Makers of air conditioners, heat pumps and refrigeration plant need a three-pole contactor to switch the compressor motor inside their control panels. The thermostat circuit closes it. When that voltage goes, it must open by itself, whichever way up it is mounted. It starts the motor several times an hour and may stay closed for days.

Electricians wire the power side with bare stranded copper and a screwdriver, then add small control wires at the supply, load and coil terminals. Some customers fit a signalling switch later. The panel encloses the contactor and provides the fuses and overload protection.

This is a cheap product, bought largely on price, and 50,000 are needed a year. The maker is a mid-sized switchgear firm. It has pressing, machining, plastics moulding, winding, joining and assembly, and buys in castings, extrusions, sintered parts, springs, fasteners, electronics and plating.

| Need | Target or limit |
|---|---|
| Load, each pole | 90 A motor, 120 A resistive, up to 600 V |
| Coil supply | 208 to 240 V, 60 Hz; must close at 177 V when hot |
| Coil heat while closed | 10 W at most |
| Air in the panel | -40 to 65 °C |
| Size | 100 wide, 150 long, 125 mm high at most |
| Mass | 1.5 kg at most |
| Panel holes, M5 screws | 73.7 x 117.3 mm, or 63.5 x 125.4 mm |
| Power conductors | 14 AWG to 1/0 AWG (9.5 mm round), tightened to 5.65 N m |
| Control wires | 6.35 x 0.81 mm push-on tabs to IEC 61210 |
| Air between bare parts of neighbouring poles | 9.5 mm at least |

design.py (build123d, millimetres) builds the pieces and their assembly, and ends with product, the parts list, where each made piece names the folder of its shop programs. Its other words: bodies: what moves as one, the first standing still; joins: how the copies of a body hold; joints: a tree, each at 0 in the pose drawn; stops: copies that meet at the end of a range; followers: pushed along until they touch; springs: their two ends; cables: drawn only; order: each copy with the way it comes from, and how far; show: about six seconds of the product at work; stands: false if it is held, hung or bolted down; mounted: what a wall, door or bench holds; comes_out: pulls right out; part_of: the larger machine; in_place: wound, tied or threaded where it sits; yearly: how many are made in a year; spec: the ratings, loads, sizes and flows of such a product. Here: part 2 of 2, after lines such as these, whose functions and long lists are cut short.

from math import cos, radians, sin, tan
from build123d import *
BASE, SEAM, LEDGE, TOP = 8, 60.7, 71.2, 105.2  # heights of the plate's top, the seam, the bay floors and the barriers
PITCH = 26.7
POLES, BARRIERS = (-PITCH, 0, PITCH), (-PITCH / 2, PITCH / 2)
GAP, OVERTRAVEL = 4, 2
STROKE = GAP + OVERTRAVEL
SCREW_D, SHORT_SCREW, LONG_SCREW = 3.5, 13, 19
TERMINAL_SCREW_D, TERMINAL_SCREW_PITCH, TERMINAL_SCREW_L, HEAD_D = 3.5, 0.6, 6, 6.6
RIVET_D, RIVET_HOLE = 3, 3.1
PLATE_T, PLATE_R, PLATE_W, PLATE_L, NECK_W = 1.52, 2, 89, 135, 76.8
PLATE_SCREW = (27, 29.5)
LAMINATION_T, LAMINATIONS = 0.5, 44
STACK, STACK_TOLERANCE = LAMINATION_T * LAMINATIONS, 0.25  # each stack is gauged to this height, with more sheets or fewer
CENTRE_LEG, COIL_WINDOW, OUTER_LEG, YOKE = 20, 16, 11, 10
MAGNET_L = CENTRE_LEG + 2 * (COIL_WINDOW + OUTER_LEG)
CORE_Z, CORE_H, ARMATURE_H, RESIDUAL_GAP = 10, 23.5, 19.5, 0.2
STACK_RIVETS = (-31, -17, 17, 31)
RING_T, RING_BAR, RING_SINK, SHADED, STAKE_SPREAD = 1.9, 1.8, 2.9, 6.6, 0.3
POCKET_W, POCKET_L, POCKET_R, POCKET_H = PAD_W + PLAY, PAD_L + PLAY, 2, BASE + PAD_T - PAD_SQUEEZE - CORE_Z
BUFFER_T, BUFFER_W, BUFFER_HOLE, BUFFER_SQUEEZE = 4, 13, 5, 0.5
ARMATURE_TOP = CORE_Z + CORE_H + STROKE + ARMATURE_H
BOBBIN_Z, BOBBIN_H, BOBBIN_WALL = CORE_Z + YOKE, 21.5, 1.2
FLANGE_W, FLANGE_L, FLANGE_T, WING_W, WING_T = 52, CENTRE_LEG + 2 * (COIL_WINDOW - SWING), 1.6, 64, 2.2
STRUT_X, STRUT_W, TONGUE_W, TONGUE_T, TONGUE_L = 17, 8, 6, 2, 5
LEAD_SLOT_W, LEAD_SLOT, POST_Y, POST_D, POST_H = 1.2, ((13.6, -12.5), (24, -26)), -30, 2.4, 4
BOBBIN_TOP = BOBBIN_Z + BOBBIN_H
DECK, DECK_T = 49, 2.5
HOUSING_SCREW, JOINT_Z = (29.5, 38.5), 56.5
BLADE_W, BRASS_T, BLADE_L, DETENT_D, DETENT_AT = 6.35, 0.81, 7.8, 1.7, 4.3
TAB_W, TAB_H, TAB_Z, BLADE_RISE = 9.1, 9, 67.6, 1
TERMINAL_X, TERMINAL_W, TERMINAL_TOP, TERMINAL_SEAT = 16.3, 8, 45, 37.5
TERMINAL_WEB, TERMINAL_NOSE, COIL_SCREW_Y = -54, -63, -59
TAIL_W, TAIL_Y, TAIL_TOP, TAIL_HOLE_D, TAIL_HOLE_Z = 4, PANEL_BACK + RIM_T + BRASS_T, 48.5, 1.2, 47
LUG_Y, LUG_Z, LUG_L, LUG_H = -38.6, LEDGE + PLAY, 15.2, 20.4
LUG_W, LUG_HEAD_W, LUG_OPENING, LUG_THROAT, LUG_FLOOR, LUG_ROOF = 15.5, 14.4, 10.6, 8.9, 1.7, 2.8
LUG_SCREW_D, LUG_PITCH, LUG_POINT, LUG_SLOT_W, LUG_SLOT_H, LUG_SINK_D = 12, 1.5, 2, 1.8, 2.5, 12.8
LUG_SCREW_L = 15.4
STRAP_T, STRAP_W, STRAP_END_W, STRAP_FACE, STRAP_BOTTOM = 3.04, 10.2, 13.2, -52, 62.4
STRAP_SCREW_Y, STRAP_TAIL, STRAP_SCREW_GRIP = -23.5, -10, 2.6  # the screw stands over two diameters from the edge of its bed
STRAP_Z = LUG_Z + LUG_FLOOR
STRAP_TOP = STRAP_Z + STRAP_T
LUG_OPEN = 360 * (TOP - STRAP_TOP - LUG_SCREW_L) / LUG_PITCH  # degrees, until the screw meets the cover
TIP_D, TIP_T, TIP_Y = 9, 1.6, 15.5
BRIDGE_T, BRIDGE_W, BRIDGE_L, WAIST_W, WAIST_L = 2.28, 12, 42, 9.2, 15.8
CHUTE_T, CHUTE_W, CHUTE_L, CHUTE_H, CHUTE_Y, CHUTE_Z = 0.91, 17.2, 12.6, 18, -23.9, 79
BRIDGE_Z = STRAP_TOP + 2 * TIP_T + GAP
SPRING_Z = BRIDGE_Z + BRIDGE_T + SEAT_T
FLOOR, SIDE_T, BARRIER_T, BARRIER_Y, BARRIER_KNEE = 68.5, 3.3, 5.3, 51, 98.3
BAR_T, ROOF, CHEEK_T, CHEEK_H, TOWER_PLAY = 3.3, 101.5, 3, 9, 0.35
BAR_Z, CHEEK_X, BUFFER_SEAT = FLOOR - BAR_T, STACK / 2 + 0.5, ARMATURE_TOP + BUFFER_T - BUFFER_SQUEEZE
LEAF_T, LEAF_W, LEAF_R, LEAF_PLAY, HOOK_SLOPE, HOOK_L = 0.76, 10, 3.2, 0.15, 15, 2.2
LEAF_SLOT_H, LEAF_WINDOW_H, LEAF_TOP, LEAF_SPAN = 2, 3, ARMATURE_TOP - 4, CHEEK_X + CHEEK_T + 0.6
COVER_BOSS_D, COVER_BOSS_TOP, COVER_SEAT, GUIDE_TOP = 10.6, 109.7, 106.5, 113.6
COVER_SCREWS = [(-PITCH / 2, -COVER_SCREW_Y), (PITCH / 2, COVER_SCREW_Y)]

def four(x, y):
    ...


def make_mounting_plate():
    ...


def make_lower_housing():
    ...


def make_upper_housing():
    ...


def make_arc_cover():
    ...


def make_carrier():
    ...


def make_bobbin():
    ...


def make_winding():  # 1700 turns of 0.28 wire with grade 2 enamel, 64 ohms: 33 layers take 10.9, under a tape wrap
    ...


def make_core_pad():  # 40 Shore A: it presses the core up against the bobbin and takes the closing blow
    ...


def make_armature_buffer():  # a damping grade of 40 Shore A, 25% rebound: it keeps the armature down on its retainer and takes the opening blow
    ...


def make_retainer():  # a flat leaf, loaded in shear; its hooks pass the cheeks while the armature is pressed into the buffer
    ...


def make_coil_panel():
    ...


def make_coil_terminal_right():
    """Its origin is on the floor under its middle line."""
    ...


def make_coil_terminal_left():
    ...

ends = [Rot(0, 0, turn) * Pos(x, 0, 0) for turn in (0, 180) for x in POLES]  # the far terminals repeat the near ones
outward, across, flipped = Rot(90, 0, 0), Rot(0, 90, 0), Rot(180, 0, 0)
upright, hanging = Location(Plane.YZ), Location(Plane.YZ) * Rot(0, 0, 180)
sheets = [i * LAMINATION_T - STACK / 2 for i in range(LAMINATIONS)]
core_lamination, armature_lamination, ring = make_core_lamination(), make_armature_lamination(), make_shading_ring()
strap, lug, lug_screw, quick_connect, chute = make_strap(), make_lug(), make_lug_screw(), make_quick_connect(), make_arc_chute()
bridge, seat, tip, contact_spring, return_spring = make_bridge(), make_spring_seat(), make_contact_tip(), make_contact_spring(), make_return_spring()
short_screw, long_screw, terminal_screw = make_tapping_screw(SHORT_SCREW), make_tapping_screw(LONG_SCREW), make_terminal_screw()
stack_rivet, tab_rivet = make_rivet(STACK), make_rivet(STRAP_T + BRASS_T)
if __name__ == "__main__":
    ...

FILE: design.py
    assembly = Compound(children=[
        Location() * make_mounting_plate(),  # Mounting plate-1
        Location() * make_lower_housing(),  # Lower housing-1
        Location() * make_upper_housing(),  # Upper housing-1
        Location() * make_arc_cover(),  # Arc cover-1
        Location() * make_carrier(),  # Carrier-1
        Location() * make_coil_panel(),  # Coil panel-1
        Pos(-TERMINAL_X, 0, 0) * make_coil_terminal_left(),  # Coil terminal left-1
        Pos(TERMINAL_X, 0, 0) * make_coil_terminal_right(),  # Coil terminal right-1
        *[Pos(x, COIL_SCREW_Y, TERMINAL_SEAT) * terminal_screw for x in (-TERMINAL_X, TERMINAL_X)],  # Coil screw
        Pos(0, 0, BOBBIN_Z) * make_bobbin(),  # Bobbin-1
        Pos(0, 0, BOBBIN_Z) * make_winding(),  # Winding-1
        Pos(0, 0, BASE - POCKET_H) * make_core_pad(),  # Core pad-1
        Pos(0, 0, BUFFER_SEAT - BUFFER_T) * make_armature_buffer(),  # Armature buffer-1
        *[Pos(x, 0, CORE_Z) * upright * core_lamination for x in sheets],  # Core lamination
        *[Pos(x, 0, ARMATURE_TOP) * hanging * armature_lamination for x in sheets],  # Armature lamination
        *[Pos(STACK / 2, y, z) * across * stack_rivet for z in (CORE_Z + YOKE / 2, ARMATURE_TOP - YOKE / 2) for y in STACK_RIVETS],  # Stack rivet
        *[Rot(0, 0, turn) * Pos(0, (SHADED - MAGNET_L) / 2, CORE_Z + CORE_H - RING_SINK) * ring for turn in (0, 180)],  # Shading ring
        Pos(0, 0, LEAF_TOP - LEAF_T / 2) * make_retainer(),  # Retainer leaf-1
        *[Pos(x, 0, BOBBIN_TOP) * return_spring for x in (-PITCH, PITCH)],  # Return spring
        *[Pos(x, 0, BRIDGE_Z) * bridge for x in POLES],  # Bridge
        *[Pos(x, 0, BRIDGE_Z + BRIDGE_T) * seat for x in POLES],  # Spring seat
        *[Pos(x, 0, SPRING_Z) * contact_spring for x in POLES],  # Contact spring
        *[end * Pos(0, -TIP_Y, STRAP_TOP) * tip for end in ends],  # Fixed tip
        *[Pos(x, y, BRIDGE_Z) * flipped * tip for y in (-TIP_Y, TIP_Y) for x in POLES],  # Moving tip
        *[end * Pos(0, STRAP_SCREW_Y, STRAP_Z) * strap for end in ends],  # Strap
        *[end * Pos(0, LUG_Y, LUG_Z) * lug for end in ends],  # Lug
        *[end * Pos(0, LUG_Y, STRAP_TOP) * Rot(0, 0, turn) * lug_screw for end, turn in zip(ends, (30, 60, 90) * 2)],  # Lug screw
        *[end * Pos(0, STRAP_FACE, TAB_Z) * outward * quick_connect for end in ends],  # Quick-connect
        *[end * Pos(0, STRAP_FACE - BRASS_T, TAB_Z) * outward * tab_rivet for end in ends],  # Tab rivet
        *[end * Pos(0, CHUTE_Y, CHUTE_Z) * chute for end in ends],  # Arc chute
        *[end * Pos(0, STRAP_SCREW_Y, STRAP_Z - STRAP_SCREW_GRIP) * flipped * terminal_screw for end in ends],  # Strap screw
        *[Pos(x, y, COVER_SEAT) * short_screw for x, y in COVER_SCREWS],  # Cover screw
        *[Pos(x, y, BASE - PLATE_T) * flipped * short_screw for x, y in four(*PLATE_SCREW)],  # Plate screw
        *[Pos(x, y, DECK) * flipped * long_screw for x, y in four(*HOUSING_SCREW)],  # Housing screw
    ])


def copies(name, first, last):
    return [f"{name}-{i}" for i in range(first, last + 1)]


def put(names, way, travel):
    return {"put": names if isinstance(names, list) else [names], "from": way, "travel": travel}


def made(folder, material, finish, **more):
    return {"folder": folder, "material": material, "finish": finish, **more}


ABOVE, BELOW, NEAR, FAR, RIGHT = [0, 0, 1], [0, 0, -1], [0, -1, 0], [0, 1, 0], [1, 0, 0]
TERMINALS = [(i + 1, x * s, s) for i, (s, x) in enumerate((s, x) for s in (1, -1) for x in POLES)]  # number, x, 1 near or -1 far
BRIDGES = list(enumerate(POLES, 1))
CORE, ARMATURE = copies("Core lamination", 1, LAMINATIONS), copies("Armature lamination", 1, LAMINATIONS)
COIL_TERMINALS = [(1, "Coil terminal left-1", -TERMINAL_X), (2, "Coil terminal right-1", TERMINAL_X)]
CONTACT_TIP = {"bought": f"silver tin oxide contact tip {TIP_D} x {TIP_T}, braze-backed", "material": "silver", "finish": "silver", "grams": 1}  # 12% tin oxide
TERMINAL_THREAD = {"d": TERMINAL_SCREW_D, "pitch": TERMINAL_SCREW_PITCH, "from": [0, 0, 0]}
TERMINAL_SCREW = {"bought": f"pan head terminal screw M{TERMINAL_SCREW_D}x{TERMINAL_SCREW_L}", "material": "steel", "finish": "zinc steel", "grams": 1,
                  "threads": [{**TERMINAL_THREAD, "male": True, "to": [0, 0, -TERMINAL_SCREW_L]}]}

product = {
    "name": "Three-pole contactor, 90 A",
    "yearly": 50000,
    # An open device: the panel encloses it and has the fuses and the overload relay; the mounting screws earth the plate
    "part_of": "air conditioner's control panel",
    "stands": False,  # in use it is screwed to the panel's back wall
    "mounted": ["Mounting plate-1"],
    "pieces": {
        "Mounting plate": made("mounting_plate", "galvanised steel DX51D", "zinc steel"),
        "Lower housing": made("lower_housing", "PBT-GF30 V0", "#2a2a2c plastic"),
        "Upper housing": made("upper_housing", "melamine", "#242426 plastic"),  # like the carrier, a thermoset that doesn't track (CTI 600)
        "Arc cover": made("arc_cover", "PBT-GF30 V0", "#333132 plastic"),
        "Carrier": made("carrier", "melamine", "#3c3c3e plastic"),
        "Coil panel": made("coil_panel", "PET-GF30 V0", "#2e2e30 plastic"),

        "Bobbin": made("bobbin", "PET-GF30 V0", "#2e2e30 plastic"),  # like the panel, a grade rated for 155 °C

        "Coil terminal left": made("coil_terminal_left", "brass C260", "brass", set=True),
        "Coil terminal right": made("coil_terminal_right", "brass C260", "brass", set=True),
        "Core pad": made("core_pad", "silicone", "black rubber"),
        "Armature buffer": made("armature_buffer", "silicone", "black rubber"),
        "Core lamination": made("core_lamination", "electrical steel M400-50A", "steel"),
        "Armature lamination": made("armature_lamination", "electrical steel M400-50A", "steel"),
        "Shading ring": made("shading_ring", "brass C260", "brass", set=True),
        "Retainer leaf": made("retainer", "stainless spring steel 301", "stainless steel"),
        "Return spring": made("return_spring", "spring steel", "blackened steel"),  # phosphated
        "Contact spring": made("contact_spring", "stainless steel 304", "stainless steel"),
        "Bridge": made("bridge", "copper", "copper"),
        "Spring seat": made("spring_seat", "steel DC01", "zinc steel"),
        "Strap": made("strap", "copper", "copper", threads=[{**TERMINAL_THREAD, "male": False, "to": [0, 0, STRAP_T]}]),
        "Lug": made("lug", "aluminium 6061-T6", "tin",  # below the roof the thread runs on as arcs in both walls
                    threads=[{"male": False, "d": LUG_SCREW_D, "pitch": LUG_PITCH, "from": [0, 0, LUG_H], "to": [0, 0, LUG_H - LUG_ROOF]}]),
        "Lug screw": made("lug_screw", "bolt steel 23MnB4", "zinc steel",
                          threads=[{"male": True, "d": LUG_SCREW_D, "pitch": LUG_PITCH, "from": [0, 0, 0], "to": [0, 0, LUG_SCREW_L]}]),
        "Quick-connect": made("quick_connect", "brass C260", "brass"),
        "Arc chute": made("arc_chute", "steel DC01", "zinc steel"),
        "Winding": {"bought": "enamelled copper wire 0.28, class F, wound as a 240 V 60 Hz 28 VA coil", "material": "copper", "finish": "copper", "grams": 125},
        "Fixed tip": CONTACT_TIP,
        "Moving tip": CONTACT_TIP,
        "Coil screw": TERMINAL_SCREW,
        "Stack rivet": {"bought": f"RIVET {RIVET_D}x{STACK:g}"},
        "Tab rivet": {"bought": f"RIVET {RIVET_D}x{STRAP_T + BRASS_T:g}", "finish": "nickel"},
        "Strap screw": TERMINAL_SCREW,
        "Cover screw": {"bought": f"TAPPING {SCREW_D}x{SHORT_SCREW}", "finish": "blackened steel"},
        "Plate screw": {"bought": f"TAPPING {SCREW_D}x{SHORT_SCREW}"},
        "Housing screw": {"bought": f"TAPPING {SCREW_D}x{LONG_SCREW}"},
    },
    "bodies": {
        "frame": ["Mounting plate-1", "Lower housing-1", "Upper housing-1"],  # the core gives up to 1.2 on its pad at each blow, while the coil stands
        "carrier": ["Carrier-1", "Retainer leaf-1", "Armature buffer-1", *ARMATURE, *copies("Stack rivet", 5, 8)],
        **{f"bridge {n}": [f"Bridge-{n}", f"Spring seat-{n}", f"Moving tip-{n}", f"Moving tip-{n + 3}"] for n, x in BRIDGES},
        **{f"lug screw {n}": [f"Lug screw-{n}"] for n, x, s in TERMINALS},
        **{f"coil screw {n}": [f"Coil screw-{n}"] for n, name, x in COIL_TERMINALS},
    },
    "joins": [
        # The tips are resistance-brazed with silver alloy
        *[[f"Fixed tip-{n}", f"Strap-{n}", "solder"] for n, x, s in TERMINALS],
        *[[f"Moving tip-{n + far}", f"Bridge-{n}", "solder"] for n, x in BRIDGES for far in (0, 3)],
        *[[ring, CORE[LAMINATIONS // 2], "stake"] for ring in copies("Shading ring", 1, 2)],  # into every sheet of the stack
        *[[name, "Coil panel-1", "stake"] for n, name, x in COIL_TERMINALS],  # the tail is bent over
        ["Winding-1", "Bobbin-1", "linked"],
        ["Coil panel-1", "Bobbin-1", "weld"],  # ultrasonically, in a shear joint round each tongue, once the coil is wound; the horn bears on the terminals' beds
        *[[chute, "Upper housing-1", "press"] for chute in copies("Arc chute", 1, 6)],
        ["Retainer leaf-1", "Carrier-1", "snap"],
    ],
    "joints": [
        {"name": "stroke", "type": "slide", "on": "frame", "moves": "carrier", "at": [0, 0, FLOOR], "axis": BELOW, "range": [0, STROKE]},
        *[{"name": f"overtravel {n}", "type": "slide", "on": "carrier", "moves": f"bridge {n}", "at": [x, 0, BRIDGE_Z], "axis": ABOVE, "range": [0, OVERTRAVEL]} for n, x in BRIDGES],
        *[{"name": f"clamp {n}", "type": "screw", "on": "frame", "moves": f"lug screw {n}", "at": [x, s * LUG_Y, STRAP_TOP], "axis": ABOVE,
           "pitch": LUG_PITCH, "range": [0, LUG_OPEN]} for n, x, s in TERMINALS],
        *[{"name": f"coil clamp {n}", "type": "screw", "on": "frame", "moves": f"coil screw {n}", "at": [x, COIL_SCREW_Y, TERMINAL_SEAT], "axis": ABOVE,
           "pitch": TERMINAL_SCREW_PITCH, "range": [0, 360 * TERMINAL_SCREW_L / TERMINAL_SCREW_PITCH], "comes_out": True} for n, name, x in COIL_TERMINALS],
    ],
    "stops": [
        {"joint": "stroke", "at": 0, "between": ["Carrier-1", "Upper housing-1"]},
        {"joint": "stroke", "at": STROKE, "between": [ARMATURE[0], CORE[0]]},  # all sheets meet at the outer poles
        *[{"joint": f"clamp {n}", "at": at, "between": [f"Lug screw-{n}", other]} for n, x, s in TERMINALS for at, other in ((0, f"Strap-{n}"), (LUG_OPEN, "Arc cover-1"))],
    ],
    "followers": [{"joint": f"overtravel {n}", "between": [f"Moving tip-{n}", f"Fixed tip-{n}"], "toward": -1} for n, x in BRIDGES],
    "springs": [
        *[{"copy": f"Return spring-{n}", "from": ["frame", [x, 0, BOBBIN_TOP]], "to": ["carrier", [x, 0, BAR_Z]]} for n, x in ((1, -PITCH), (2, PITCH))],
        *[{"copy": f"Contact spring-{n}", "from": [f"bridge {n}", [x, 0, SPRING_Z]], "to": ["carrier", [x, 0, ROOF]]} for n, x in BRIDGES],
    ],
    # The coil's two sleeved leads: up through their slots, tied off on the posts and soldered to the terminals' tails
    "cables": [{"d": 0.8, "finish": "white plastic", "through": [
        ["frame", [s * LEAD_SLOT[0][0], LEAD_SLOT[0][1], BOBBIN_TOP - WING_T], ABOVE], ["frame", [s * LEAD_SLOT[0][0], LEAD_SLOT[0][1] - 3, BOBBIN_TOP + 0.6], NEAR],
        ["frame", [s * (STRUT_X - POST_D / 2 - 0.4), POST_Y, BOBBIN_TOP + 1], NEAR], ["frame", [s * TERMINAL_X, TAIL_Y, TAIL_HOLE_Z], NEAR]]} for s in (-1, 1)],
    "order": [
        *[{"group": f"terminal {n}", "steps": [
            {"put": [f"Strap-{n}"]}, put(f"Fixed tip-{n}", ABOVE, 10), put(f"Quick-connect-{n}", [0, -s, 0], 15), put(f"Tab rivet-{n}", [0, -s, 0], 20),
            put(f"Lug-{n}", [0, s, 0], 40), put(f"Lug screw-{n}", ABOVE, 20)]} for n, x, s in TERMINALS],
        *[{"group": f"moving contact {n}", "steps": [{"put": [f"Bridge-{n}"]}, put([f"Moving tip-{n}", f"Moving tip-{n + 3}"], BELOW, 10)]} for n, x in BRIDGES],
        # Each magnet half is gauged and riveted, and the core's rings are staked; only then are its poles ground, all sheets in one pass
        {"group": "core", "steps": [{"put": CORE[:1]}, *[put(sheet, RIGHT, 5) for sheet in CORE[1:]],
                                    put(copies("Stack rivet", 1, 4), RIGHT, 30), put(copies("Shading ring", 1, 2), ABOVE, 10)]},
        {"group": "armature", "steps": [{"put": ARMATURE[:1]}, *[put(sheet, RIGHT, 5) for sheet in ARMATURE[1:]], put(copies("Stack rivet", 5, 8), RIGHT, 30)]},
        {"group": "moving assembly", "steps": [{"put": ["Carrier-1"]}, put("Armature buffer-1", BELOW, 20), put("@armature", BELOW, 15), put("Retainer leaf-1", RIGHT, 55)]},
        {"group": "coil", "steps": [{"put": ["Bobbin-1"]}, {"put": ["Winding-1"], "in_place": "wound"}, put("Coil panel-1", NEAR, 15),
                                    put([name for n, name, x in COIL_TERMINALS], NEAR, 30), put(copies("Coil screw", 1, 2), ABOVE, 15)]},
        {"put": ["Upper housing-1"]},
        *[put(f"@terminal {n}", [0, -s, 0], 45) for n, x, s in TERMINALS],
        put(copies("Strap screw", 1, 6), BELOW, 25),
        put("@moving assembly", BELOW, 60),
        *[{"put": [f"@moving contact {n}"], "path": [[0, 0, 11], [0, -75, 0]]} for n, x in BRIDGES],
        {"put": copies("Spring seat", 1, 3), "path": [[0, 0, 7], [0, -65, 0]]},
        {"put": copies("Contact spring", 1, 3), "path": [[0, -16, 0], [0, 0, 30]]},
        put(copies("Arc chute", 1, 6), ABOVE, 40),
        put("Lower housing-1", BELOW, 30),
        put(copies("Housing screw", 1, 4), BELOW, 65),
        put(copies("Return spring", 1, 2), BELOW, 60),
        put("@coil", BELOW, 45),
        put("@core", BELOW, 30),
        put("Core pad-1", BELOW, 10),
        put("Mounting plate-1", BELOW, 10),
        put(copies("Plate screw", 1, 4), BELOW, 25),
        put("Arc cover-1", ABOVE, 40),
        put(copies("Cover screw", 1, 2), ABOVE, 25),
    ],
    "spec": {
        # Volts and watts are the coil's; the poles switch 90 A at up to 600 V
        "size": [PLATE_W, PLATE_L, GUIDE_TOP], "grams": 1350, "volts": 240, "watts": 7.5, "celsius": [-40, 65],
        # The magnet drives it: at 208 V it pulls 30 N open, 72 N as the tips touch and 145 N just before it seats
        "work": [{"drive": "stroke", "by": "motor", "rated": 72, "out": "overtravel 1", "travel": OVERTRAVEL}],
        "loads": [{"joint": "clamp 1", "newton_metres": 5.65}, {"joint": "stroke", "newtons": 100}],  # a lug's rated torque; a thumb on the carrier
    },
    "show": [
        {"move": {f"clamp {n}": 1800 for n in (1, 2, 3)}, "seconds": 1.5},
        {"move": {f"clamp {n}": 0 for n in (1, 2, 3)}, "seconds": 1.5},
        *[{"move": {"stroke": at}, "seconds": 0.75} for at in (STROKE, 0, STROKE, 0)],
    ],
}
